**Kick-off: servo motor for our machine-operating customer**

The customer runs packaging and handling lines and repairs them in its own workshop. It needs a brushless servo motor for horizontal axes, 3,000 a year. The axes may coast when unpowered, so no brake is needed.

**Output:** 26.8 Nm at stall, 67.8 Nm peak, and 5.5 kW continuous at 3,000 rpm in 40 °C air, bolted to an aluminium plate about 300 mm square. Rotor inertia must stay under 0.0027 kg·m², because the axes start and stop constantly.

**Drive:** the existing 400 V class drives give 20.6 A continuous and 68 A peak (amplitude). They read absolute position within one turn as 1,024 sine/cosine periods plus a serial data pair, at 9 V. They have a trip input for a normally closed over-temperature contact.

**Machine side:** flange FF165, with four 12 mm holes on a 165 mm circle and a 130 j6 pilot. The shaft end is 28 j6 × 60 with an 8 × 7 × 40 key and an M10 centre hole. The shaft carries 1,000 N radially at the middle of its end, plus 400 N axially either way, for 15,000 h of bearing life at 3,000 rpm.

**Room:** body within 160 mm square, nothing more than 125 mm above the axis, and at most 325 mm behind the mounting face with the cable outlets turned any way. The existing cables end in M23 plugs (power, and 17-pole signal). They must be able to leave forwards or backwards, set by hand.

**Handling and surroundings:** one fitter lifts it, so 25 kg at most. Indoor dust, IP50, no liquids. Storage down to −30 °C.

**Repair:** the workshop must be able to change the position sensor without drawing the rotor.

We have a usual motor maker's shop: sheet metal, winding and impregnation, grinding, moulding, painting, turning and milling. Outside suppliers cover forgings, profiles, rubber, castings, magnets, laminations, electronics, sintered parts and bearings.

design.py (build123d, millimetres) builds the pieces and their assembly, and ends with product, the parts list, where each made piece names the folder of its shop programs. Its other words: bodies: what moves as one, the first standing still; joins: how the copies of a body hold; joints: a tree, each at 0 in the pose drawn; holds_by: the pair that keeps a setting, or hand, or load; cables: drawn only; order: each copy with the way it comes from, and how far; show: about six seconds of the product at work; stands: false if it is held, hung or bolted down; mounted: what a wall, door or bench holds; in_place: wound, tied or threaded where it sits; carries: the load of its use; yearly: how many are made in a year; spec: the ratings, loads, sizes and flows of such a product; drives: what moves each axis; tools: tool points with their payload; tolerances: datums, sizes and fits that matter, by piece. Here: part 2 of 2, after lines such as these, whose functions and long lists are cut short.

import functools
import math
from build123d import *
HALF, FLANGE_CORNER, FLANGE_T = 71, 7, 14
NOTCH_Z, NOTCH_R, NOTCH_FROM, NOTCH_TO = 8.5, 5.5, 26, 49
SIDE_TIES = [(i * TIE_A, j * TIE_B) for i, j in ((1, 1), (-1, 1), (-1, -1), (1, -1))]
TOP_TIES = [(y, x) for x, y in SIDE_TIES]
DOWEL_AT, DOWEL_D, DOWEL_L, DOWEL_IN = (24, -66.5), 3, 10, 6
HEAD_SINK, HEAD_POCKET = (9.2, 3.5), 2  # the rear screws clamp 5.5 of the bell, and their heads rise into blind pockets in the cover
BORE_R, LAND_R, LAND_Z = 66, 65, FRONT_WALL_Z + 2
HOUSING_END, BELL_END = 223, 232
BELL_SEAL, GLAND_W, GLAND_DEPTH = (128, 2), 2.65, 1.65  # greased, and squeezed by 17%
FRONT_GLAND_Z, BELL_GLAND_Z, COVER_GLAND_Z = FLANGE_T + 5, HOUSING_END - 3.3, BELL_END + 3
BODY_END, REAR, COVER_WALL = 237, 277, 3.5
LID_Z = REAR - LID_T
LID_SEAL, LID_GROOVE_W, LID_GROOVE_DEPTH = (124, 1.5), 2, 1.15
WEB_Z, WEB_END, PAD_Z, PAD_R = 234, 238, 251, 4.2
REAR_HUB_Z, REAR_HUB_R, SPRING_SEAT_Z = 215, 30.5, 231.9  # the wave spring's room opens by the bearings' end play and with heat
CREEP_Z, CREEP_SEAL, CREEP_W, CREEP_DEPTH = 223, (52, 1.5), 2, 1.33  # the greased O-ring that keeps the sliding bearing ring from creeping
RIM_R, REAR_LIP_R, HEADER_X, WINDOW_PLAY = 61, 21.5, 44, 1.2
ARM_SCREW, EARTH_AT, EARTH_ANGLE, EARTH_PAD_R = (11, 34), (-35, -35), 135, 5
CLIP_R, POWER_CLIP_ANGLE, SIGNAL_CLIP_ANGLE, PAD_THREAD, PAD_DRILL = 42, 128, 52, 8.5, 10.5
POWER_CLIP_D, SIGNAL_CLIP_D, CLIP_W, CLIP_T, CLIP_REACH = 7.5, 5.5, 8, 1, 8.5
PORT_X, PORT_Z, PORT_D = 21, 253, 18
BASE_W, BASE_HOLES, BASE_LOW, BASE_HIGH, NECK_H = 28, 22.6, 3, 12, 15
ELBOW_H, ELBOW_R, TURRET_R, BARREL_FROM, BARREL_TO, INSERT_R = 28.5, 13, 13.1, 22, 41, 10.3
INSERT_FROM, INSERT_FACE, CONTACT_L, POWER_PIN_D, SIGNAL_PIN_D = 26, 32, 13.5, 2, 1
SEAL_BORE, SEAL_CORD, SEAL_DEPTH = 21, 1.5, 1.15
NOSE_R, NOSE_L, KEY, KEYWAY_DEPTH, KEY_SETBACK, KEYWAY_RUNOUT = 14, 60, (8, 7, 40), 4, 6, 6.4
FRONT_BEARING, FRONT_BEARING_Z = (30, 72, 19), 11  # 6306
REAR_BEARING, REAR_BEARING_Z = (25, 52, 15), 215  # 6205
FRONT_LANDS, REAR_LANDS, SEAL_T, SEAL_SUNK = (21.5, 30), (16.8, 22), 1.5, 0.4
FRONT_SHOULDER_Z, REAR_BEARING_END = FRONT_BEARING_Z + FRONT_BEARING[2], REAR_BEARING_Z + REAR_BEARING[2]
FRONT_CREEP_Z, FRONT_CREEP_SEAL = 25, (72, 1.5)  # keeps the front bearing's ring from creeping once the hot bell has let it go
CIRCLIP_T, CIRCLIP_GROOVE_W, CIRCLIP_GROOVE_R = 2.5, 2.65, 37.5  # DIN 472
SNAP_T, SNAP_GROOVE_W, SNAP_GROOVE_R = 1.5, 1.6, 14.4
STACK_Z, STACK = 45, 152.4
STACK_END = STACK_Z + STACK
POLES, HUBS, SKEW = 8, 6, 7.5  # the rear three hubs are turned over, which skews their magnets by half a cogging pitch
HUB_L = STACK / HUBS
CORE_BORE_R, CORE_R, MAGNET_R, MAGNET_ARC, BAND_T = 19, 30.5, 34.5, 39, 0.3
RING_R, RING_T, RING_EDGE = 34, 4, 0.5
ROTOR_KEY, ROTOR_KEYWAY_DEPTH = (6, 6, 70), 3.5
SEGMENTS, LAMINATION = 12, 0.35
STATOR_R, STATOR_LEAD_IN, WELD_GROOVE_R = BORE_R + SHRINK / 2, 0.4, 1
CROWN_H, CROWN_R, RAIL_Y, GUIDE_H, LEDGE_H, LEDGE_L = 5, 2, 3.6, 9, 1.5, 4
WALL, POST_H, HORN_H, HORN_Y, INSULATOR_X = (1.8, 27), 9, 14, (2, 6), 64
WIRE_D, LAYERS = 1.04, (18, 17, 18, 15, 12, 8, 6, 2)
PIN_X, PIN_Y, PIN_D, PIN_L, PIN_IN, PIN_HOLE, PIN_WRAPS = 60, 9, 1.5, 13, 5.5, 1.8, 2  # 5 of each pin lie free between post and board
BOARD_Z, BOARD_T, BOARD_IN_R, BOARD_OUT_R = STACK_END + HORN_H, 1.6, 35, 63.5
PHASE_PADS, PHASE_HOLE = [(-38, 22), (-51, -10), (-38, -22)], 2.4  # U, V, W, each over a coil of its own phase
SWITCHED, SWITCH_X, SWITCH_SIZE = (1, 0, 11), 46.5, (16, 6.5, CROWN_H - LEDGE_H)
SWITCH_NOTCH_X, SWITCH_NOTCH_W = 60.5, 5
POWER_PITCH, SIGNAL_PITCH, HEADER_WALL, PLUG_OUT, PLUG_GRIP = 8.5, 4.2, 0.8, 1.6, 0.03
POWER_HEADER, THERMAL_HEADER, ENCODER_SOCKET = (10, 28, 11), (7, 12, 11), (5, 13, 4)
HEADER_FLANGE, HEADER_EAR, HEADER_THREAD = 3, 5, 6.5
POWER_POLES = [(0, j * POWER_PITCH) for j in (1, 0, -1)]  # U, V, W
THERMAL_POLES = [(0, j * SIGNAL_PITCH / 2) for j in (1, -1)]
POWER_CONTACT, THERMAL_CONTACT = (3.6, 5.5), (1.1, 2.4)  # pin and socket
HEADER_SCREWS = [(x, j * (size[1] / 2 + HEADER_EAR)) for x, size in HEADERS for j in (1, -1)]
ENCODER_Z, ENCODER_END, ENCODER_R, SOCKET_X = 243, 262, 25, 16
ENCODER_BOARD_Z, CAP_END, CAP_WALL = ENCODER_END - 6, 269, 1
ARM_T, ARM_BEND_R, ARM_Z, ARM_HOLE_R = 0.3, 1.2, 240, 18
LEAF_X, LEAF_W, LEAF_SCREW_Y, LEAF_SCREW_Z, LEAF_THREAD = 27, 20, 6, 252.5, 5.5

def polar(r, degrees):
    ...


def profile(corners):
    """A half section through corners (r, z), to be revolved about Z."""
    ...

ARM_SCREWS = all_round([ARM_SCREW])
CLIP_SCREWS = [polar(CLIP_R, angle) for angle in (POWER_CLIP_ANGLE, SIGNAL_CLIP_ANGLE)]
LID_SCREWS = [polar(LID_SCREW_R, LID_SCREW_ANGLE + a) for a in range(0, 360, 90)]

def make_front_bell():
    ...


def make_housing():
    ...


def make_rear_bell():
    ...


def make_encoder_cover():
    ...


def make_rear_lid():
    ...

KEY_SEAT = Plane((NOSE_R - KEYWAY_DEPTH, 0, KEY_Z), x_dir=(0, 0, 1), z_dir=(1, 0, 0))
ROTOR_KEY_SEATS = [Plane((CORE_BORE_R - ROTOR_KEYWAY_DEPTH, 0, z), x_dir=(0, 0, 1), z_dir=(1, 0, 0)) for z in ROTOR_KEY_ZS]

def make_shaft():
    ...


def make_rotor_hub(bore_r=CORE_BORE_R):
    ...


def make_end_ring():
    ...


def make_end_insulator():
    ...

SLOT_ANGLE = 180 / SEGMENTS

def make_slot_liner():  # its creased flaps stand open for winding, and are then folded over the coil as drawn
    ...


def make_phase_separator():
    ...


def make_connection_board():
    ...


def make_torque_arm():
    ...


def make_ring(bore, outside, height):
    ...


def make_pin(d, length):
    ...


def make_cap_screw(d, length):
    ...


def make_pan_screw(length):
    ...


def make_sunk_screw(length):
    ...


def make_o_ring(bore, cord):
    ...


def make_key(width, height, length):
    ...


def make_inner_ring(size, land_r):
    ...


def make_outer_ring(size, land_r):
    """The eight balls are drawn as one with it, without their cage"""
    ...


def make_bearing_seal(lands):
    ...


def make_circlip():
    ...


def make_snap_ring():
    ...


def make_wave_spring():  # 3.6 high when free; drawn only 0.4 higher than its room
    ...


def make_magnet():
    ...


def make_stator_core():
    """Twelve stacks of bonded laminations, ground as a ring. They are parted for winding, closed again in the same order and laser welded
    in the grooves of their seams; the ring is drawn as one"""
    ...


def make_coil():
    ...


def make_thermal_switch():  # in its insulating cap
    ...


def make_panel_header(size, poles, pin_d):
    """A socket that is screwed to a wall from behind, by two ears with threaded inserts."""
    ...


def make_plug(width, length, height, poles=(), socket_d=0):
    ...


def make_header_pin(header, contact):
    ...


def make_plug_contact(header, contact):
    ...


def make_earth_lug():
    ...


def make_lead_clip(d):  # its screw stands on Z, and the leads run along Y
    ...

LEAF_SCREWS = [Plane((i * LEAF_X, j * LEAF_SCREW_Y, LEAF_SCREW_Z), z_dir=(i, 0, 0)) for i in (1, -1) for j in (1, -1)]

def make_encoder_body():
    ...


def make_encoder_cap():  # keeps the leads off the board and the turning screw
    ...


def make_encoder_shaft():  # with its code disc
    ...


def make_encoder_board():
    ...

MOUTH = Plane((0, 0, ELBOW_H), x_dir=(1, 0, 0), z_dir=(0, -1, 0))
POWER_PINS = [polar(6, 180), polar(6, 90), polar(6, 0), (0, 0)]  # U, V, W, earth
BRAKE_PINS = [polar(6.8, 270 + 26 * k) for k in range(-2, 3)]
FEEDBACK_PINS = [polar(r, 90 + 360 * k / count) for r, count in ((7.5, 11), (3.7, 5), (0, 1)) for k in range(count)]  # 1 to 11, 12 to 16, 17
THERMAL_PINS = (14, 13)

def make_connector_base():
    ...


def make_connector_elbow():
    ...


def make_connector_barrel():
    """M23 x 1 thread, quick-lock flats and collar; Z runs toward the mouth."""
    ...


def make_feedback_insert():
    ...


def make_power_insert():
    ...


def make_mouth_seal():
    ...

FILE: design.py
def make_lead_grommet():  # guides the leads through the port and lets them twist
    with BuildPart() as grommet:
        revolve(profile([(4.3, 0, 1.5), (PORT_D / 2 + 0.15, 0, 0.5), (PORT_D / 2 + 0.15, 4.5, 0.5), (4.3, 4.5, 1.5)]))
    return grommet.part


# Places. The motor lies on the floor with its shaft toward -y.
MOTOR = Plane((0, 0, HALF), x_dir=(-1, 0, 0), z_dir=(0, 1, 0))
FLIP = Rot(X=180)
FEEDBACK, POWER = Pos(-PORT_X, PORT_Z, 2 * HALF), Pos(PORT_X, PORT_Z, 2 * HALF)
TEETH = [k * 360 / SEGMENTS for k in range(SEGMENTS)]
HUB_PLACES = [(STACK_Z + k * HUB_L, 1 if k < HUBS / 2 else -1) for k in range(HUBS)]
BOARD_TOP, SWITCH_Z = BOARD_Z + BOARD_T, STACK_END + LEDGE_H


def at(z, xy=(0, 0), turn=0):
    return MOTOR.location * Rot(Z=turn) * Pos(*xy, z)


PHASES, THERMAL = at(WEB_Z, (-HEADER_X, 0)), at(WEB_Z, (HEADER_X, 0))

if __name__ == "__main__":
    hub, magnet, end_ring = make_rotor_hub(), make_magnet(), make_end_ring()
    insulator, liner, separator, coil = make_end_insulator(), make_slot_liner(), make_phase_separator(), make_coil()
    base, elbow, barrel = make_connector_base(), make_connector_elbow(), make_connector_barrel()
    terminal, tie_screw, cover_screw = make_pin(PIN_D, PIN_L), make_cap_screw(5, 16), make_cap_screw(5, 25)
    leaf_screw, arm_screw, header_screw, lid_screw = make_cap_screw(3, 5), make_cap_screw(3, 8), make_cap_screw(3, 10), make_sunk_screw(10)
    long_screw, short_screw, arm_washer = make_pan_screw(20), make_pan_screw(10), make_ring(3.2, 7, 0.5)
    bell_seal, connector_seal = make_o_ring(*BELL_SEAL), make_o_ring(SEAL_BORE, SEAL_CORD)
    power_pin, signal_pin = make_pin(POWER_PIN_D, CONTACT_L), make_pin(SIGNAL_PIN_D, CONTACT_L)
    assembly = Compound(children=[
        at(0) * make_housing(),  # Housing-1
        at(0) * make_front_bell(),  # Front bell-1
        at(0) * make_rear_bell(),  # Rear bell-1
        at(0) * make_encoder_cover(),  # Encoder cover-1
        at(LID_Z) * make_rear_lid(),  # Rear lid-1
        *[at(REAR - 0.04, xy) * lid_screw for xy in LID_SCREWS],  # Lid screw
        at(LID_Z - LID_GROOVE_DEPTH / 2) * make_o_ring(*LID_SEAL),  # Lid O-ring-1
        *[at(NOTCH_Z, xy) * FLIP * tie_screw for xy in SIDE_TIES + TOP_TIES],  # Front screw
        *[at(BELL_END - HEAD_SINK[1], xy) * tie_screw for xy in TOP_TIES],  # Rear screw
        *[at(BODY_END, xy) * cover_screw for xy in SIDE_TIES],  # Cover screw
        at(FLANGE_T + DOWEL_IN - DOWEL_L, DOWEL_AT) * make_pin(DOWEL_D, DOWEL_L),  # Front dowel-1
        at(HOUSING_END - DOWEL_IN, DOWEL_AT) * make_pin(DOWEL_D, 2 * DOWEL_L),  # Rear dowel-1
        *[at(z) * bell_seal for z in (FRONT_GLAND_Z, BELL_GLAND_Z, COVER_GLAND_Z)],  # Bell O-ring
        at(CREEP_Z) * make_o_ring(*CREEP_SEAL),  # Creep O-ring-1
        at(FRONT_CREEP_Z) * make_o_ring(*FRONT_CREEP_SEAL),  # Front creep O-ring-1
        at(0) * make_shaft(),  # Shaft-1
        at(0) * KEY_SEAT.location * make_key(*KEY),  # Output key-1
        *[at(0) * seat.location * make_key(*ROTOR_KEY) for seat in ROTOR_KEY_SEATS],  # Rotor key
        *[(at(z) if side > 0 else at(z + HUB_L) * FLIP) * hub for z, side in HUB_PLACES],  # Rotor hub
        *[at(z, turn=(p + 0.5) * 360 / POLES + (side * SKEW - MAGNET_ARC) / 2) * magnet for z, side in HUB_PLACES for p in range(POLES)],  # Magnet
        *[at(z) * end_ring for z in (STACK_Z - RING_T, STACK_END)],  # End ring
        at(STACK_Z) * make_ring(2 * MAGNET_R, 2 * (MAGNET_R + BAND_T), STACK),  # Rotor band-1
        at(FRONT_BEARING_Z) * make_inner_ring(FRONT_BEARING, FRONT_LANDS[0]),  # Front bearing inner ring-1
        at(FRONT_BEARING_Z) * make_outer_ring(FRONT_BEARING, FRONT_LANDS[1]),  # Front bearing outer ring-1
        *[at(z) * make_bearing_seal(FRONT_LANDS) for z in (FRONT_BEARING_Z + SEAL_SUNK, FRONT_SHOULDER_Z - SEAL_SUNK - SEAL_T)],  # Front bearing seal
        at(FRONT_BEARING_Z - CIRCLIP_T, turn=140) * make_circlip(),  # Circlip-1
        at(FRONT_BEARING_Z - SNAP_T, turn=-30) * make_snap_ring(),  # Snap ring-1
        at(REAR_BEARING_Z) * make_inner_ring(REAR_BEARING, REAR_LANDS[0]),  # Rear bearing inner ring-1
        at(REAR_BEARING_Z) * make_outer_ring(REAR_BEARING, REAR_LANDS[1]),  # Rear bearing outer ring-1
        *[at(z) * make_bearing_seal(REAR_LANDS) for z in (REAR_BEARING_Z + SEAL_SUNK, REAR_BEARING_END - SEAL_SUNK - SEAL_T)],  # Rear bearing shield
        at((REAR_BEARING_END + SPRING_SEAT_Z) / 2) * make_wave_spring(),  # Wave spring-1
        at(STACK_Z) * make_stator_core(),  # Stator core-1
        *[place * insulator for a in TEETH for place in (at(STACK_Z, turn=a) * FLIP, at(STACK_END, turn=a))],  # End insulator
        *[at(STACK_Z + STACK / 2, turn=a) * side * liner for a in TEETH for side in (Rot(), FLIP)],  # Slot liner
        *[at(STACK_Z + STACK / 2, turn=a) * coil for a in TEETH],  # Coil
        *[at(STACK_Z + STACK / 2, turn=a + SLOT_ANGLE) * Rot(X=90) * separator for a in TEETH],  # Phase separator
        *[at(STACK_END + POST_H - PIN_IN, (PIN_X, y), a) * terminal for a in TEETH for y in (PIN_Y, -PIN_Y)],  # Terminal pin
        at(BOARD_Z) * make_connection_board(),  # Connection board-1
        *[at(SWITCH_Z, (SWITCH_X, 0), TEETH[k]) * make_thermal_switch() for k in SWITCHED],  # Thermal switch
        PHASES * make_panel_header(POWER_HEADER, POWER_POLES, POWER_CONTACT[0]),  # Phase header-1
        *[PHASES * Pos(*xy, -HEADER_FLANGE) * make_header_pin(POWER_HEADER, POWER_CONTACT) for xy in POWER_POLES],  # Phase header contact
        PHASES * make_plug(*POWER_HEADER, POWER_POLES, POWER_CONTACT[1]),  # Phase plug-1
        *[PHASES * Pos(*xy, HEADER_WALL) * make_plug_contact(POWER_HEADER, POWER_CONTACT) for xy in POWER_POLES],  # Phase plug contact
        THERMAL * make_panel_header(THERMAL_HEADER, THERMAL_POLES, THERMAL_CONTACT[0]),  # Thermal header-1
        *[THERMAL * Pos(*xy, -HEADER_FLANGE) * make_header_pin(THERMAL_HEADER, THERMAL_CONTACT) for xy in THERMAL_POLES],  # Thermal header contact
        THERMAL * make_plug(*THERMAL_HEADER, THERMAL_POLES, THERMAL_CONTACT[1]),  # Thermal plug-1
        *[THERMAL * Pos(*xy, HEADER_WALL) * make_plug_contact(THERMAL_HEADER, THERMAL_CONTACT) for xy in THERMAL_POLES],  # Thermal plug contact
        *[at(WEB_END, xy) * header_screw for xy in HEADER_SCREWS],  # Header screw
        at(PAD_Z, (CLIP_R, 0), POWER_CLIP_ANGLE) * make_lead_clip(POWER_CLIP_D),  # Power clip-1
        at(PAD_Z, (CLIP_R, 0), SIGNAL_CLIP_ANGLE) * make_lead_clip(SIGNAL_CLIP_D),  # Signal clip-1
        *[at(PAD_Z + 2 * CLIP_T, xy) * arm_screw for xy in CLIP_SCREWS],  # Clip screw
        at(0) * make_encoder_body(),  # Encoder body-1
        at(0) * make_encoder_shaft(),  # Encoder shaft-1
        at(ENCODER_BOARD_Z) * make_encoder_board(),  # Encoder board-1
        at(ENCODER_BOARD_Z + BOARD_T, (SOCKET_X, 0)) * make_plug(*ENCODER_SOCKET),  # Encoder plug-1
        at(ENCODER_END) * make_cap_screw(5, 50),  # Encoder screw-1
        at(ENCODER_BOARD_Z) * make_encoder_cap(),  # Encoder cap-1
        at(ARM_Z) * make_torque_arm(),  # Torque arm-1
        *[at(0) * seat.location * Pos(Z=ARM_T) * leaf_screw for seat in LEAF_SCREWS],  # Leaf screw
        *[at(PAD_Z + ARM_T + 0.5, xy) * arm_screw for xy in ARM_SCREWS],  # Arm screw
        *[at(PAD_Z + ARM_T, xy) * arm_washer for xy in ARM_SCREWS],  # Arm washer
        at(PAD_Z, EARTH_AT) * Rot(Z=EARTH_ANGLE) * make_earth_lug(),  # Earth lug-1
        at(PAD_Z + 0.8, EARTH_AT) * make_ring(4.3, 8, 0.5),  # Toothed washer-1
        at(PAD_Z + 1.3, EARTH_AT) * make_cap_screw(4, 8),  # Earth screw-1
        FEEDBACK * base,  # Feedback base-1
        FEEDBACK * elbow,  # Feedback elbow-1
        FEEDBACK * MOUTH.location * barrel,  # Feedback barrel-1
        FEEDBACK * MOUTH.location * make_feedback_insert(),  # Feedback insert-1
        *[FEEDBACK * MOUTH.location * Pos(*xy, INSERT_FROM) * signal_pin for xy in FEEDBACK_PINS],  # Feedback contact
        POWER * base,  # Power base-1
        POWER * elbow,  # Power elbow-1
        POWER * MOUTH.location * barrel,  # Power barrel-1
        POWER * MOUTH.location * make_power_insert(),  # Power insert-1
        POWER * MOUTH.location * make_mouth_seal(),  # Mouth seal-1
        *[POWER * MOUTH.location * Pos(*xy, INSERT_FROM) * power_pin for xy in POWER_PINS],  # Power contact
        *[POWER * MOUTH.location * Pos(*xy, INSERT_FROM) * signal_pin for xy in BRAKE_PINS],  # Spare contact
        *[port * make_lead_grommet() for port in (FEEDBACK, POWER)],  # Lead grommet
        *[port * Pos(Z=SEAL_DEPTH / 2) * connector_seal for port in (FEEDBACK, POWER)],  # Connector O-ring
        *[port * Pos(i * BASE_HOLES / 2, -BASE_HOLES / 2, BASE_HIGH) * long_screw for port in (FEEDBACK, POWER) for i in (-1, 1)],  # Long connector screw
        *[port * Pos(i * BASE_HOLES / 2, BASE_HOLES / 2, BASE_LOW) * short_screw for port in (FEEDBACK, POWER) for i in (-1, 1)],  # Short connector screw
    ])


def copies(name, last, first=1):
    return [f"{name}-{k}" for k in range(first, last + 1)]


def way(x, y, z=0):
    return [-x, z, y]


def made(folder, material, finish, **more):
    return {"folder": folder, "material": material, "finish": finish, **more}


def bought(name, material, finish, grams, **more):
    return {"bought": name, "material": material, "finish": finish, "grams": grams, **more}


def put(names, side=None, travel=40):
    return {"put": [names] if isinstance(names, str) else names, **({"from": side, "travel": travel} if side else {})}


def wire(d, finish, *points):
    """A lead through (body, place, direction), given about the motor's axis."""
    return {"d": d, "finish": finish, "through": [[body, list(MOTOR.from_local_coords(place)), way(*heading)] for body, place, heading in points]}


def swerve(body, start, end, heading):
    """An S of two equal arcs."""
    start, end, heading = Vector(start), Vector(end), Vector(heading)
    chord = (end - start).normalized()
    return [(body, start, heading), (body, (start + end) / 2, 2 * chord.dot(heading) * chord - heading), (body, end, heading)]


def down_elbow(body, x, pin, dx, dz):
    """From the tail of a connector's pin, round its elbow and down through grommet and cover, dx and dz off the port's middle."""
    y, z, bend = HALF + ELBOW_H, PORT_Z + dz, 12 + dz
    return [*swerve(body, (x - pin[0], y + pin[1], PORT_Z - INSERT_FROM), (x + dx, y + dz, z - bend), AFT), (body, (x + dx, y + dz - bend, z), FALL),
            ("frame", (x + dx, HALF, z), FALL), ("frame", (x + dx, 57, z), FALL)]


def through_clip(angle, d, out, up):
    """Through the lead clip at that angle, away from the connectors, out and up from the middle of its loop."""
    heading = polar(1 if angle > 90 else -1, angle + 90)
    middle = Vector(*polar(CLIP_R + CLIP_REACH + out, angle), PAD_Z + CLIP_T + d / 2 + up)
    return [("frame", middle + Vector(heading) * along, heading) for along in (-CLIP_W / 4, CLIP_W / 4)]


def power_lead(k, finish, i, j, *rest):
    """From pin k of the power connector, in lane i, j of the port and of the clip."""
    return wire(POWER_LEAD_D, finish, *down_elbow("power elbow", -PORT_X, POWER_PINS[k], i * LANE, j * LANE),
                *through_clip(POWER_CLIP_ANGLE, POWER_CLIP_D, -i * CLIP_LANE, j * CLIP_LANE), *rest)


def into_plug(x, y, size, aside, crest):
    """Down the cover, aside of the plug and crest above it, and round into its pole at x, y."""
    top = WEB_Z + PLUG_OUT * size[2]
    return [("frame", (x + aside, y + crest, top + crest), FALL), ("frame", (x, y, top), FORE)]


def phase_lead(k, finish, i, j, aside, crest):
    return power_lead(k, finish, i, j, *into_plug(-HEADER_X, POWER_POLES[k][1], POWER_HEADER, aside, crest))


def earth_lead():
    """The longest lead: past the phase plug to the lug."""
    lug = (EARTH_AT[0] + polar(14, EARTH_ANGLE)[0], EARTH_AT[1] + polar(14, EARTH_ANGLE)[1], PAD_Z + 2.2)
    return power_lead(3, "#7fb52a plastic", -1, -1, ("frame", (-EARTH_WAY_X, 0, lug[2]), FALL), ("frame", lug, polar(-1, EARTH_ANGLE)))


def winding_lead(k, finish):
    """From the socket to the board, in an S that lets the socket be drawn up to the web."""
    return wire(POWER_LEAD_D, finish, *swerve("frame", (-HEADER_X, POWER_POLES[k][1], WEB_Z - HEADER_FLANGE), (*PHASE_PADS[k], BOARD_TOP), FORE))


def encoder_lead():
    x, z = SOCKET_X + ENCODER_SOCKET[0] / 2, ENCODER_BOARD_Z + BOARD_T + ENCODER_SOCKET[2] + 1.2
    return wire(3.5, "grey plastic", *down_elbow("feedback elbow", PORT_X, FEEDBACK_PINS[11], 0, 2), *through_clip(SIGNAL_CLIP_ANGLE, SIGNAL_CLIP_D, 0, 0.9),
                ("frame", (ENCODER_R + BEND_R + 3, BEND_R + 3, z), FALL), ("frame", (ENCODER_R, 0, z), INWARD), ("frame", (x, 0, z), INWARD))


def thermal_lead(k, pin):
    side = 2 * k - 1
    return wire(THERMAL_LEAD_D, "white plastic", *down_elbow("feedback elbow", PORT_X, pin, side * 0.8, -2),
                *through_clip(SIGNAL_CLIP_ANGLE, SIGNAL_CLIP_D, side * 0.8, -1.6), *into_plug(HEADER_X, THERMAL_POLES[k][1], THERMAL_HEADER, 2 * k, 6 + 2 * k))


def switch_tail(k, side):
    """From the switch on tooth k, out through the insulator's wall and up through the board's notch."""
    z, radial = SWITCH_Z + SWITCH_SIZE[2] / 2, polar(1, TEETH[k])
    place = lambda x, z: Vector(x, side * 0.9, z).rotate(Axis.Z, TEETH[k])
    bend = SWITCH_NOTCH_X - SWITCH_X - SWITCH_SIZE[0] / 2
    return [("frame", place(SWITCH_NOTCH_X - bend, z), radial), ("frame", place(SWITCH_NOTCH_X, z + bend), AFT), ("frame", place(SWITCH_NOTCH_X, BOARD_TOP), AFT)]


def switch_link(first, second):
    """Joins two switches in series, arching over the board."""
    between, back = TEETH[first] - SLOT_ANGLE, [(body, place, -Vector(heading)) for body, place, heading in reversed(switch_tail(second, 1))]
    return wire(THERMAL_LEAD_D, "white plastic", *switch_tail(first, -1), ("frame", (*polar(LINK_R, between), LINK_Z), polar(1, between - 90)), *back)


def switch_lead(k, side):
    return wire(THERMAL_LEAD_D, "white plastic", *switch_tail(k, side), ("frame", (HEADER_X + 2, side * 15, LINK_Z), (-0.3, -side, 0)),
                ("frame", (HEADER_X, side * SIGNAL_PITCH / 2, WEB_Z - HEADER_FLANGE), AFT))


def segment_joins(k):
    """The impregnating resin bonds films, insulators and coil."""
    pair, coil = (2 * k + 1, 2 * k + 2), f"Coil-{k + 1}"
    return [*[[f"End insulator-{n}", "Stator core-1", "glue"] for n in pair],
            *[[f"Slot liner-{n}", other, "glue"] for n in pair for other in ("Stator core-1", coil)],
            [f"Phase separator-{k + 1}", f"Slot liner-{pair[0]}", "glue"],
            *[[f"Terminal pin-{n}", f"End insulator-{pair[1]}", "press"] for n in pair],  # held by the pin's knurl, which isn't drawn
            *[[f"Terminal pin-{n}", other, "solder"] for n in pair for other in (coil, "Connection board-1")]]


def magnet_steps():
    """Each magnet is laid on between its ribs, once hubs and rings are fast and cold."""
    return [put(f"Magnet-{POLES * k + p + 1}", way(*polar(1, (p + 0.5) * 360 / POLES + side * SKEW / 2)), 10)
            for k, (_, side) in enumerate(HUB_PLACES) for p in range(POLES)]


FRONT, BACK, ABOVE, KEY_SIDE = [0, -1, 0], [0, 1, 0], [0, 0, 1], way(1, 0)
FORE, AFT, FALL, INWARD = (0, 0, -1), (0, 0, 1), (0, -1, 0), (-1, 0, 0)
POWER_LEAD_D, THERMAL_LEAD_D, LANE, CLIP_LANE = 3, 1.5, 1.7, 1.55  # lanes are half the pitch of the four power leads
BEND_R, EARTH_WAY_X, LINK_R, LINK_Z = 11.5, 54, 57, 222
BLACK = "#26211f paint"
FILM_GRADE = "PPSU"  # slot insulation film for 180 C, class H like the wire
FRONT_BEARING_PARTS = ["Front bearing outer ring-1", "Front bearing inner ring-1", *copies("Front bearing seal", 2)]
REAR_BEARING_PARTS = ["Rear bearing outer ring-1", "Rear bearing inner ring-1", *copies("Rear bearing shield", 2)]
FEEDBACK_ELBOW = ["Feedback elbow-1", "Feedback barrel-1", "Feedback insert-1", *copies("Feedback contact", len(FEEDBACK_PINS))]
POWER_ELBOW = ["Power elbow-1", "Power barrel-1", "Power insert-1", "Mouth seal-1", *copies("Power contact", len(POWER_PINS)), *copies("Spare contact", len(BRAKE_PINS))]
BEARING_6306 = "ball bearing 6306-2RS C4, 30 x 72 x 19, FKM seals, high-temperature grease"  # C4, as both its rings are pressed
BEARING_6205 = "ball bearing 6205-2Z C3, 25 x 52 x 15, high-temperature grease"
ENCODER = "optical single-turn absolute encoder, 1024 sin/cos, Hiperface, 9 V 0.7 W, taper shaft"
PHASE_HEADER, PHASE_PLUG = (f"keyed power {part}, 3 poles, pitch 8.5, 630 V 70 A, 150 C" for part in ("panel socket", "plug"))
SIGNAL_HEADER, SIGNAL_PLUG = (f"keyed signal {part}, 2 poles, pitch 4.2, 150 C" for part in ("panel socket", "plug"))
FEEDBACK_SOCKET = "M23 swivelling right-angle feedback connector, 17 pins"
POWER_SOCKET = "M23 swivelling right-angle power connector, 9 pins, 630 V 30 A"


def header_threads(size):
    return [{"male": False, "d": 3, "pitch": 0.5, "from": [0, y, 0], "to": [0, y, -HEADER_THREAD]} for y in (size[1] / 2 + HEADER_EAR, -size[1] / 2 - HEADER_EAR)]


product = {
    "name": "Brushless servo motor, 165 frame, 5.5 kW (MPL-B560F)",
    "yearly": 3000,
    "pieces": {
        "Housing": made("housing", "aluminium 6061-T6", BLACK),  # the shrink fit loads its thin walls with 130 MPa, and 180 at -30 C
        "Front bell": made("front_bell", "aluminium A356", "aluminium"),
        "Rear bell": made("rear_bell", "aluminium A356", BLACK),
        "Encoder cover": made("encoder_cover", "aluminium A356", BLACK),
        "Rear lid": made("rear_lid", "aluminium 5052-H32", BLACK),
        "Shaft": made("shaft", "alloy steel 42CrMo4", "steel"),
        "Rotor hub": made("rotor_hub", "sintered steel", "steel"),
        "End ring": made("end_ring", "aluminium 7075-T6", "aluminium"),
        "End insulator": made("end_insulator", "PPS-GF40", "#d8cdb0 plastic"),
        "Slot liner": made("slot_liner", FILM_GRADE, "#d9b979 plastic", flexible=True),
        "Phase separator": made("phase_separator", FILM_GRADE, "#d9b979 plastic", flexible=True),
        "Connection board": made("connection_board", "FR4", "green plastic"),
        "Torque arm": made("torque_arm", "stainless spring steel 301", "stainless steel"),
        # the shop has neither electrical steel nor a stacking die, so the core comes from a lamination maker
        "Stator core": bought(f"segmented stator lamination stack, {SEGMENTS} teeth, M270-35A sheet {LAMINATION}, bonded, ground to {2 * STATOR_R:g} +-0.02 x {STACK}",
                              "electrical steel", "steel", 7100),
        "Coil": bought(f"enamelled copper winding wire 0.95 mm, class H, {sum(LAYERS)} turns", "copper", "copper", 220),
        "Magnet": bought("NdFeB arc magnet N42UH, R34.5 x R30.5 x 25.3", "NdFeB", "nickel", 16.8),  # magnetised on the rotor, rows north and south in turn
        "Rotor band": bought("woven aramid tape, wound wet with epoxy", "fabric", "#c9a94a plastic", 14),  # cures to a rigid sleeve
        "Terminal pin": bought("knurled tinned brass terminal pin 1.5 x 13", "brass", "tin", 0.2),
        "Thermal switch": bought("bimetal thermal switch, normally closed, 150 C, cap and leads with reinforced insulation for 600 V, tested at 4 kV", "PPS", "grey plastic", 1),
        "Phase header": bought(PHASE_HEADER, "PPS", "black plastic", 5, threads=header_threads(POWER_HEADER)),
        "Phase plug": bought(PHASE_PLUG, "PPS", "black plastic", 5),
        "Phase header contact": bought(PHASE_HEADER, "copper", "silver", 1),
        "Phase plug contact": bought(PHASE_PLUG, "copper", "silver", 2),
        "Thermal header": bought(SIGNAL_HEADER, "PPS", "black plastic", 2, threads=header_threads(THERMAL_HEADER)),
        "Thermal plug": bought(SIGNAL_PLUG, "PPS", "black plastic", 1.7),
        "Thermal header contact": bought(SIGNAL_HEADER, "phosphor bronze", "gold", 0.1),
        "Thermal plug contact": bought(SIGNAL_PLUG, "brass", "gold", 0.5),
        "Power clip": bought("P-clip for 7.5, hole 3.4, 150 C", "PA46", "black plastic", 0.4),
        "Signal clip": bought("P-clip for 5.5, hole 3.4, 150 C", "PA46", "black plastic", 0.35),
        "Encoder plug": bought("encoder plug, 8 poles, pitch 1.25, 125 C", "PA46", "white plastic", 0.4),
        "Encoder body": bought(ENCODER, "aluminium", "aluminium", 70, threads=[
            {"male": False, "d": 3, "pitch": 0.5, "from": list(seat.origin), "to": list(seat.offset(-LEAF_THREAD).origin)} for seat in LEAF_SCREWS]),
        "Encoder cap": bought(ENCODER, "PPS", "black plastic", 6),
        "Encoder shaft": bought(ENCODER, "stainless steel", "stainless steel", 25),
        "Encoder board": bought(ENCODER, "FR4", "green plastic", 8),
        "Front bearing inner ring": bought(BEARING_6306, "bearing steel 100Cr6", "steel", 100),
        "Front bearing outer ring": bought(BEARING_6306, "bearing steel 100Cr6", "steel", 240),
        "Front bearing seal": bought(BEARING_6306, "steel", "black rubber", 5),  # rubber on a steel disc, with a lip that rubs
        "Rear bearing inner ring": bought(BEARING_6205, "bearing steel 100Cr6", "steel", 40),
        "Rear bearing outer ring": bought(BEARING_6205, "bearing steel 100Cr6", "steel", 85),
        "Rear bearing shield": bought(BEARING_6205, "steel", "zinc steel", 2),
        "Circlip": bought("circlip DIN 472 72 x 2.5", "spring steel", "blackened steel", 20, flexible=True),
        "Snap ring": bought("snap ring SW 30 x 1.5", "spring steel", "blackened steel", 2.5, flexible=True),
        "Wave spring": bought("wave spring for a 52 bearing, strip 3.7 x 0.7, free height 3.6, 220 N at 2.4", "spring steel", "blackened steel", 3, flexible=True),
        "Output key": bought("parallel key DIN 6885 A 8 x 7 x 40", "steel C45", "steel", 17),
        "Rotor key": bought("parallel key DIN 6885 A 6 x 6 x 70", "steel C45", "steel", 19),
        # every screw has a patch of thread-locking adhesive, and its washer is captive
        "Front screw": {"bought": "ISO4762 M5x16", "finish": "zinc steel"},
        "Rear screw": {"bought": "ISO4762 M5x16"},
        "Cover screw": {"bought": "ISO4762 M5x25"},
        "Encoder screw": {"bought": "ISO4762 M5x50"},
        "Lid screw": {"bought": "ISO10642 M3x10"},
        "Header screw": {"bought": "ISO4762 M3x10"},
        "Clip screw": {"bought": "ISO4762 M3x8"},
        "Leaf screw": {"bought": "ISO4762 M3x5"},
        "Arm screw": {"bought": "ISO4762 M3x8"},
        "Arm washer": {"bought": "ISO7089 M3"},
        "Earth screw": {"bought": "ISO4762 M4x8"},
        "Toothed washer": bought("toothed lock washer DIN 6798 A 4.3", "spring steel", "zinc steel", 0.2),
        "Earth lug": bought("crimp ring terminal M4, 2.5 mm2", "copper", "tin", 1),
        "Long connector screw": {"bought": "ISO7045 M3x20"},
        "Short connector screw": {"bought": "ISO7045 M3x10"},
        "Front dowel": {"bought": "ISO2338 3x10"},
        "Rear dowel": {"bought": "ISO2338 3x20"},
        "Bell O-ring": {"bought": "ORING 128x2", "material": "rubber FKM"},
        "Creep O-ring": {"bought": "ORING 52x1.5", "material": "rubber FKM"},
        "Front creep O-ring": {"bought": "ORING 72x1.5", "material": "rubber FKM"},
        "Lid O-ring": {"bought": "ORING 124x1.5", "material": "rubber FKM"},
        "Connector O-ring": {"bought": "ORING 21x1.5", "material": "rubber FKM"},
        "Feedback base": bought(FEEDBACK_SOCKET, "zinc", BLACK, 25),
        "Feedback elbow": bought(FEEDBACK_SOCKET, "zinc", BLACK, 55),
        "Feedback barrel": bought(FEEDBACK_SOCKET, "zinc", "chrome", 18),
        "Feedback insert": bought(FEEDBACK_SOCKET, "PBT-GF30 V0", "#a3261f plastic", 12),
        "Power base": bought(POWER_SOCKET, "zinc", BLACK, 25),
        "Power elbow": bought(POWER_SOCKET, "zinc", BLACK, 55),
        "Power barrel": bought(POWER_SOCKET, "zinc", "chrome", 18),
        "Power insert": bought(POWER_SOCKET, "PBT-GF30 V0", "#e6e4d2 plastic", 14),
        "Mouth seal": bought(POWER_SOCKET, "rubber FKM", "#7d9455 rubber", 0.3),
        "Feedback contact": bought(FEEDBACK_SOCKET, "brass", "gold", 0.1),
        "Power contact": bought(POWER_SOCKET, "brass", "nickel", 0.4),
        "Spare contact": bought(POWER_SOCKET, "brass", "nickel", 0.1),
        "Lead grommet": bought("silicone cable grommet 18 x 8.5", "silicone", "black rubber", 1),
    },
    "tolerances": {"Housing": {"features": [{"at": [BORE_R, 0, STACK_Z + STACK / 2], "size": "JS6"}]}},  # the stator's seat is honed to the middle of its band
    "bodies": {
        "frame": ["Housing-1"],
        "rotor": ["Shaft-1", "Output key-1", *copies("Rotor key", 2), *copies("Rotor hub", HUBS), *copies("Magnet", HUBS * POLES), *copies("End ring", 2), "Rotor band-1",
                  "Front bearing inner ring-1", "Rear bearing inner ring-1", "Snap ring-1", "Encoder shaft-1", "Encoder screw-1"],
        "feedback elbow": FEEDBACK_ELBOW,
        "power elbow": POWER_ELBOW,
    },

    "joins": [
        # end rings go on hot, and shrink tight
        *[[name, "Shaft-1", "press"] for name in ("Output key-1", *copies("Rotor key", 2), *copies("End ring", 2), "Front bearing inner ring-1", "Rear bearing inner ring-1")],
        *[[name, "Shaft-1", "glue"] for name in copies("Rotor hub", HUBS)],  # a retaining compound for 200 C, which also fills the keyways' play
        *[[f"Magnet-{k + 1}", f"Rotor hub-{k // POLES + 1}", "glue"] for k in range(HUBS * POLES)],
        *[["Rotor band-1", name, "glue"] for name in copies("Magnet", HUBS * POLES)],
        ["Front bearing outer ring-1", "Front bell-1", "press"],
        ["Front creep O-ring-1", "Front bell-1", "press"], ["Front creep O-ring-1", "Front bearing outer ring-1", "press"],
        # the squeezed O-ring keeps the ring from turning, and lets the wave spring slide it
        ["Creep O-ring-1", "Rear bell-1", "press"], ["Creep O-ring-1", "Rear bearing outer ring-1", "press"],
        ["Stator core-1", "Housing-1", "press"],  # shrunk in
        ["Front dowel-1", "Housing-1", "press"], ["Rear dowel-1", "Housing-1", "press"],
        *[join for k in range(SEGMENTS) for join in segment_joins(k)],
        *[[f"Thermal switch-{n + 1}", f"Coil-{k + 1}", "glue"] for n, k in enumerate(SWITCHED)],
        ["Encoder cap-1", "Encoder body-1", "press"], ["Lead grommet-1", "Feedback base-1", "press"], ["Lead grommet-2", "Power base-1", "press"],
        ["Feedback barrel-1", "Feedback elbow-1", "press"], ["Power barrel-1", "Power elbow-1", "press"],
        # the plugs also latch, as sold; their latches aren't drawn
        ["Phase plug-1", "Phase header-1", "press"], ["Thermal plug-1", "Thermal header-1", "press"], ["Encoder plug-1", "Encoder board-1", "press"],
    ],
    "joints": [
        {"name": "shaft", "type": "hinge", "on": "frame", "moves": "rotor", "at": [0, FRONT_SHOULDER_Z, HALF], "axis": FRONT},
        {"name": "feedback swivel", "type": "hinge", "on": "frame", "moves": "feedback elbow", "at": list(FEEDBACK.position), "axis": ABOVE,
         "range": [-180, 0], "holds_by": ["Feedback base-1", "Feedback elbow-1"]},
        {"name": "power swivel", "type": "hinge", "on": "frame", "moves": "power elbow", "at": list(POWER.position), "axis": ABOVE,
         "range": [0, 180], "holds_by": ["Power base-1", "Power elbow-1"]},
    ],
    # Hot, 1.35 Nm an ampere of amplitude: 26.8 Nm within the rated 20.6 A, 67.8 Nm within the peak 68 A; 5.5 kW at 3000 rpm on 365 V.
    "drives": [{"joint": "shaft", "by": ["Stator core-1", "Magnet-1"], "rated": 26.8, "peak": 67.8, "speed": 18000, "brake": False}],
    "tools": [{"on": "Shaft-1", "at": [0, -NOSE_L / 2, HALF], "payload_kg": 100}],
    # All leads are fluoropolymer insulated. Rails, all from the drive in its own cabinet, which holds fuses, current limit and safe torque off:
    #   U, V, W: 400 V class, 20.6 A, 68 A peak; power connector A, B, C > 2.5 mm2 leads > phase plug, 70 A > leads soldered into the board > four coils a phase, in star
    #   earth: power connector > 2.5 mm2 lead > lug on the rear bell
    #   encoder: 9 V, 80 mA, with sine, cosine and data pairs; feedback connector 1 to 6, 11, 12 > eight cores > encoder plug
    #   thermal switches: the drive's trip input, 10 mA; feedback connector 13, 14 > thermal plug > three switches in series, on leads of their own, off the board
    "cables": [
        phase_lead(0, "brown plastic", 1, -1, aside=1, crest=9.5),
        phase_lead(1, "black plastic", 1, 1, aside=4, crest=14),
        phase_lead(2, "blue plastic", -1, 1, aside=-4, crest=15),
        earth_lead(),
        *[winding_lead(k, f"{colour} plastic") for k, colour in enumerate(("brown", "black", "blue"))],
        encoder_lead(),  # its eight cores fan out to their pins
        *[thermal_lead(k, FEEDBACK_PINS[pin - 1]) for k, pin in enumerate(THERMAL_PINS)],
        switch_lead(SWITCHED[0], 1), *[switch_link(*pair) for pair in zip(SWITCHED, SWITCHED[1:])], switch_lead(SWITCHED[-1], -1),
    ],
    "order": [
        # up to the separators each segment is worked on alone, from its open sides; then a jig closes the ring for welding
        {"group": "stator", "steps": [
            put("Stator core-1"), put(copies("End insulator", 2 * SEGMENTS)[::2], FRONT, 10), put(copies("Slot liner", 2 * SEGMENTS), BACK, 170),
            put(copies("End insulator", 2 * SEGMENTS)[1::2], BACK, 10), put(copies("Terminal pin", 2 * SEGMENTS), BACK, 10), put(copies("Thermal switch", 3), BACK, 15),
            {"put": copies("Coil", SEGMENTS), "in_place": "wound"}, put(copies("Phase separator", SEGMENTS), BACK, 190),
            put("Connection board-1", BACK)]},  # then the leads are soldered in and all is impregnated; the resin isn't drawn
        {"group": "front end", "steps": [
            put("Front bell-1"), put("Front creep O-ring-1", FRONT), put(FRONT_BEARING_PARTS, FRONT), put("Circlip-1", FRONT), put("Bell O-ring-1", BACK)]},
        {"group": "rotor", "steps": [
            put("Shaft-1"), put("End ring-1", BACK, 200), put(copies("Rotor key", 2), KEY_SIDE),
            *[put(name, BACK, 200) for name in copies("Rotor hub", HUBS)], put("End ring-2", BACK),
            *magnet_steps(), {"put": ["Rotor band-1"], "in_place": "wound"},
            put(REAR_BEARING_PARTS, BACK), put("@front end", FRONT, 100), put("Snap ring-1", FRONT, 80)]},
        {"group": "rear end", "steps": [
            put("Rear bell-1"), put("Bell O-ring-2", FRONT), put("Bell O-ring-3", BACK), put("Wave spring-1", FRONT), put("Creep O-ring-1", FRONT)]},
        {"group": "encoder", "steps": [
            put(["Encoder body-1", "Encoder shaft-1", "Encoder board-1"]), put("Torque arm-1", FRONT),
            put(copies("Leaf screw", 2), way(1, 0)), put(copies("Leaf screw", 4, 3), way(-1, 0))]},
        # each connector comes whole: its grommet goes in from below, and its elbow is swivelled back for the long screws
        {"group": "cover", "steps": [
            put("Encoder cover-1"), put(copies("Connector O-ring", 2), ABOVE), put(["Feedback base-1", "Power base-1"], ABOVE),
            put(copies("Long connector screw", 4) + copies("Short connector screw", 4), ABOVE),
            put(copies("Lead grommet", 2), ABOVE), put(FEEDBACK_ELBOW, ABOVE), put(POWER_ELBOW, ABOVE)]},
        # the hot housing stands on a fixture by its front dowel, and the stator comes down on a mandrel that is keyed to a back groove
        put("Housing-1"), put("Front dowel-1", FRONT), put("Rear dowel-1", BACK), put("@stator", BACK, 210),
        put("@rotor", FRONT, 230), put(copies("Front screw", 8), FRONT),
        # both sockets stand on the stator's leads; the bell comes down over them, and they are drawn up to its web
        put(["Phase header-1", *copies("Phase header contact", 3)], BACK), put(["Thermal header-1", *copies("Thermal header contact", 2)], BACK),
        put("@rear end", BACK), put(copies("Rear screw", 4), BACK), put(copies("Header screw", 4), BACK),
        put("@encoder", BACK), put("Encoder screw-1", BACK, 60), put(copies("Arm washer", 4), BACK), put(copies("Arm screw", 4), BACK),
        # the cover brings its leads and plugs with it; they are plugged in and clipped down through its open back
        put("@cover", BACK, 50), put(copies("Cover screw", 4), BACK, 70),
        put(["Phase plug-1", *copies("Phase plug contact", 3)], BACK, 60), put(["Thermal plug-1", *copies("Thermal plug contact", 2)], BACK, 60),
        put("Encoder plug-1", BACK), put("Encoder cap-1", BACK), put("Earth lug-1", BACK), put("Toothed washer-1", BACK), put("Earth screw-1", BACK),
        put(["Power clip-1", "Signal clip-1"], BACK), put(copies("Clip screw", 2), BACK),
        put("Lid O-ring-1", BACK), put("Rear lid-1", BACK), put(copies("Lid screw", 4), BACK), put("Output key-1", KEY_SIDE),
    ],
    "show": [{"move": {"shaft": 180}, "seconds": 0.8}, {"move": {"shaft": -90}, "seconds": 0.8},
             {"move": {"shaft": 1440}, "seconds": 2.6, "steady": True},
             {"move": {"feedback swivel": -180, "power swivel": 180}, "seconds": 1.2}, {"move": {"feedback swivel": 0, "power swivel": 0}, "seconds": 1}],
    "carries": [{"on": ["Shaft-1"], "newtons": 1000}],
    "stands": False,
    "mounted": ["Front bell-1"],
    "spec": {"size": [2 * HALF, NOSE_L + REAR, 2 * HALF + ELBOW_H + ELBOW_R], "grams": 20000, "volts": 400, "watts": 5500, "ip": 50,
             "mates": [["Front bell-1", "PCD 165"], ["Shaft-1", "M10"]],
             "loads": [{"on": "Shaft-1", "newtons": 1000, "way": [0, 0, -1], "at": [0, -NOSE_L / 2, HALF + NOSE_R]},
                       {"on": "Shaft-1", "newtons": 400, "way": BACK, "at": [0, -NOSE_L, HALF + 10]}, {"joint": "shaft", "newton_metres": 67.8}]},
}
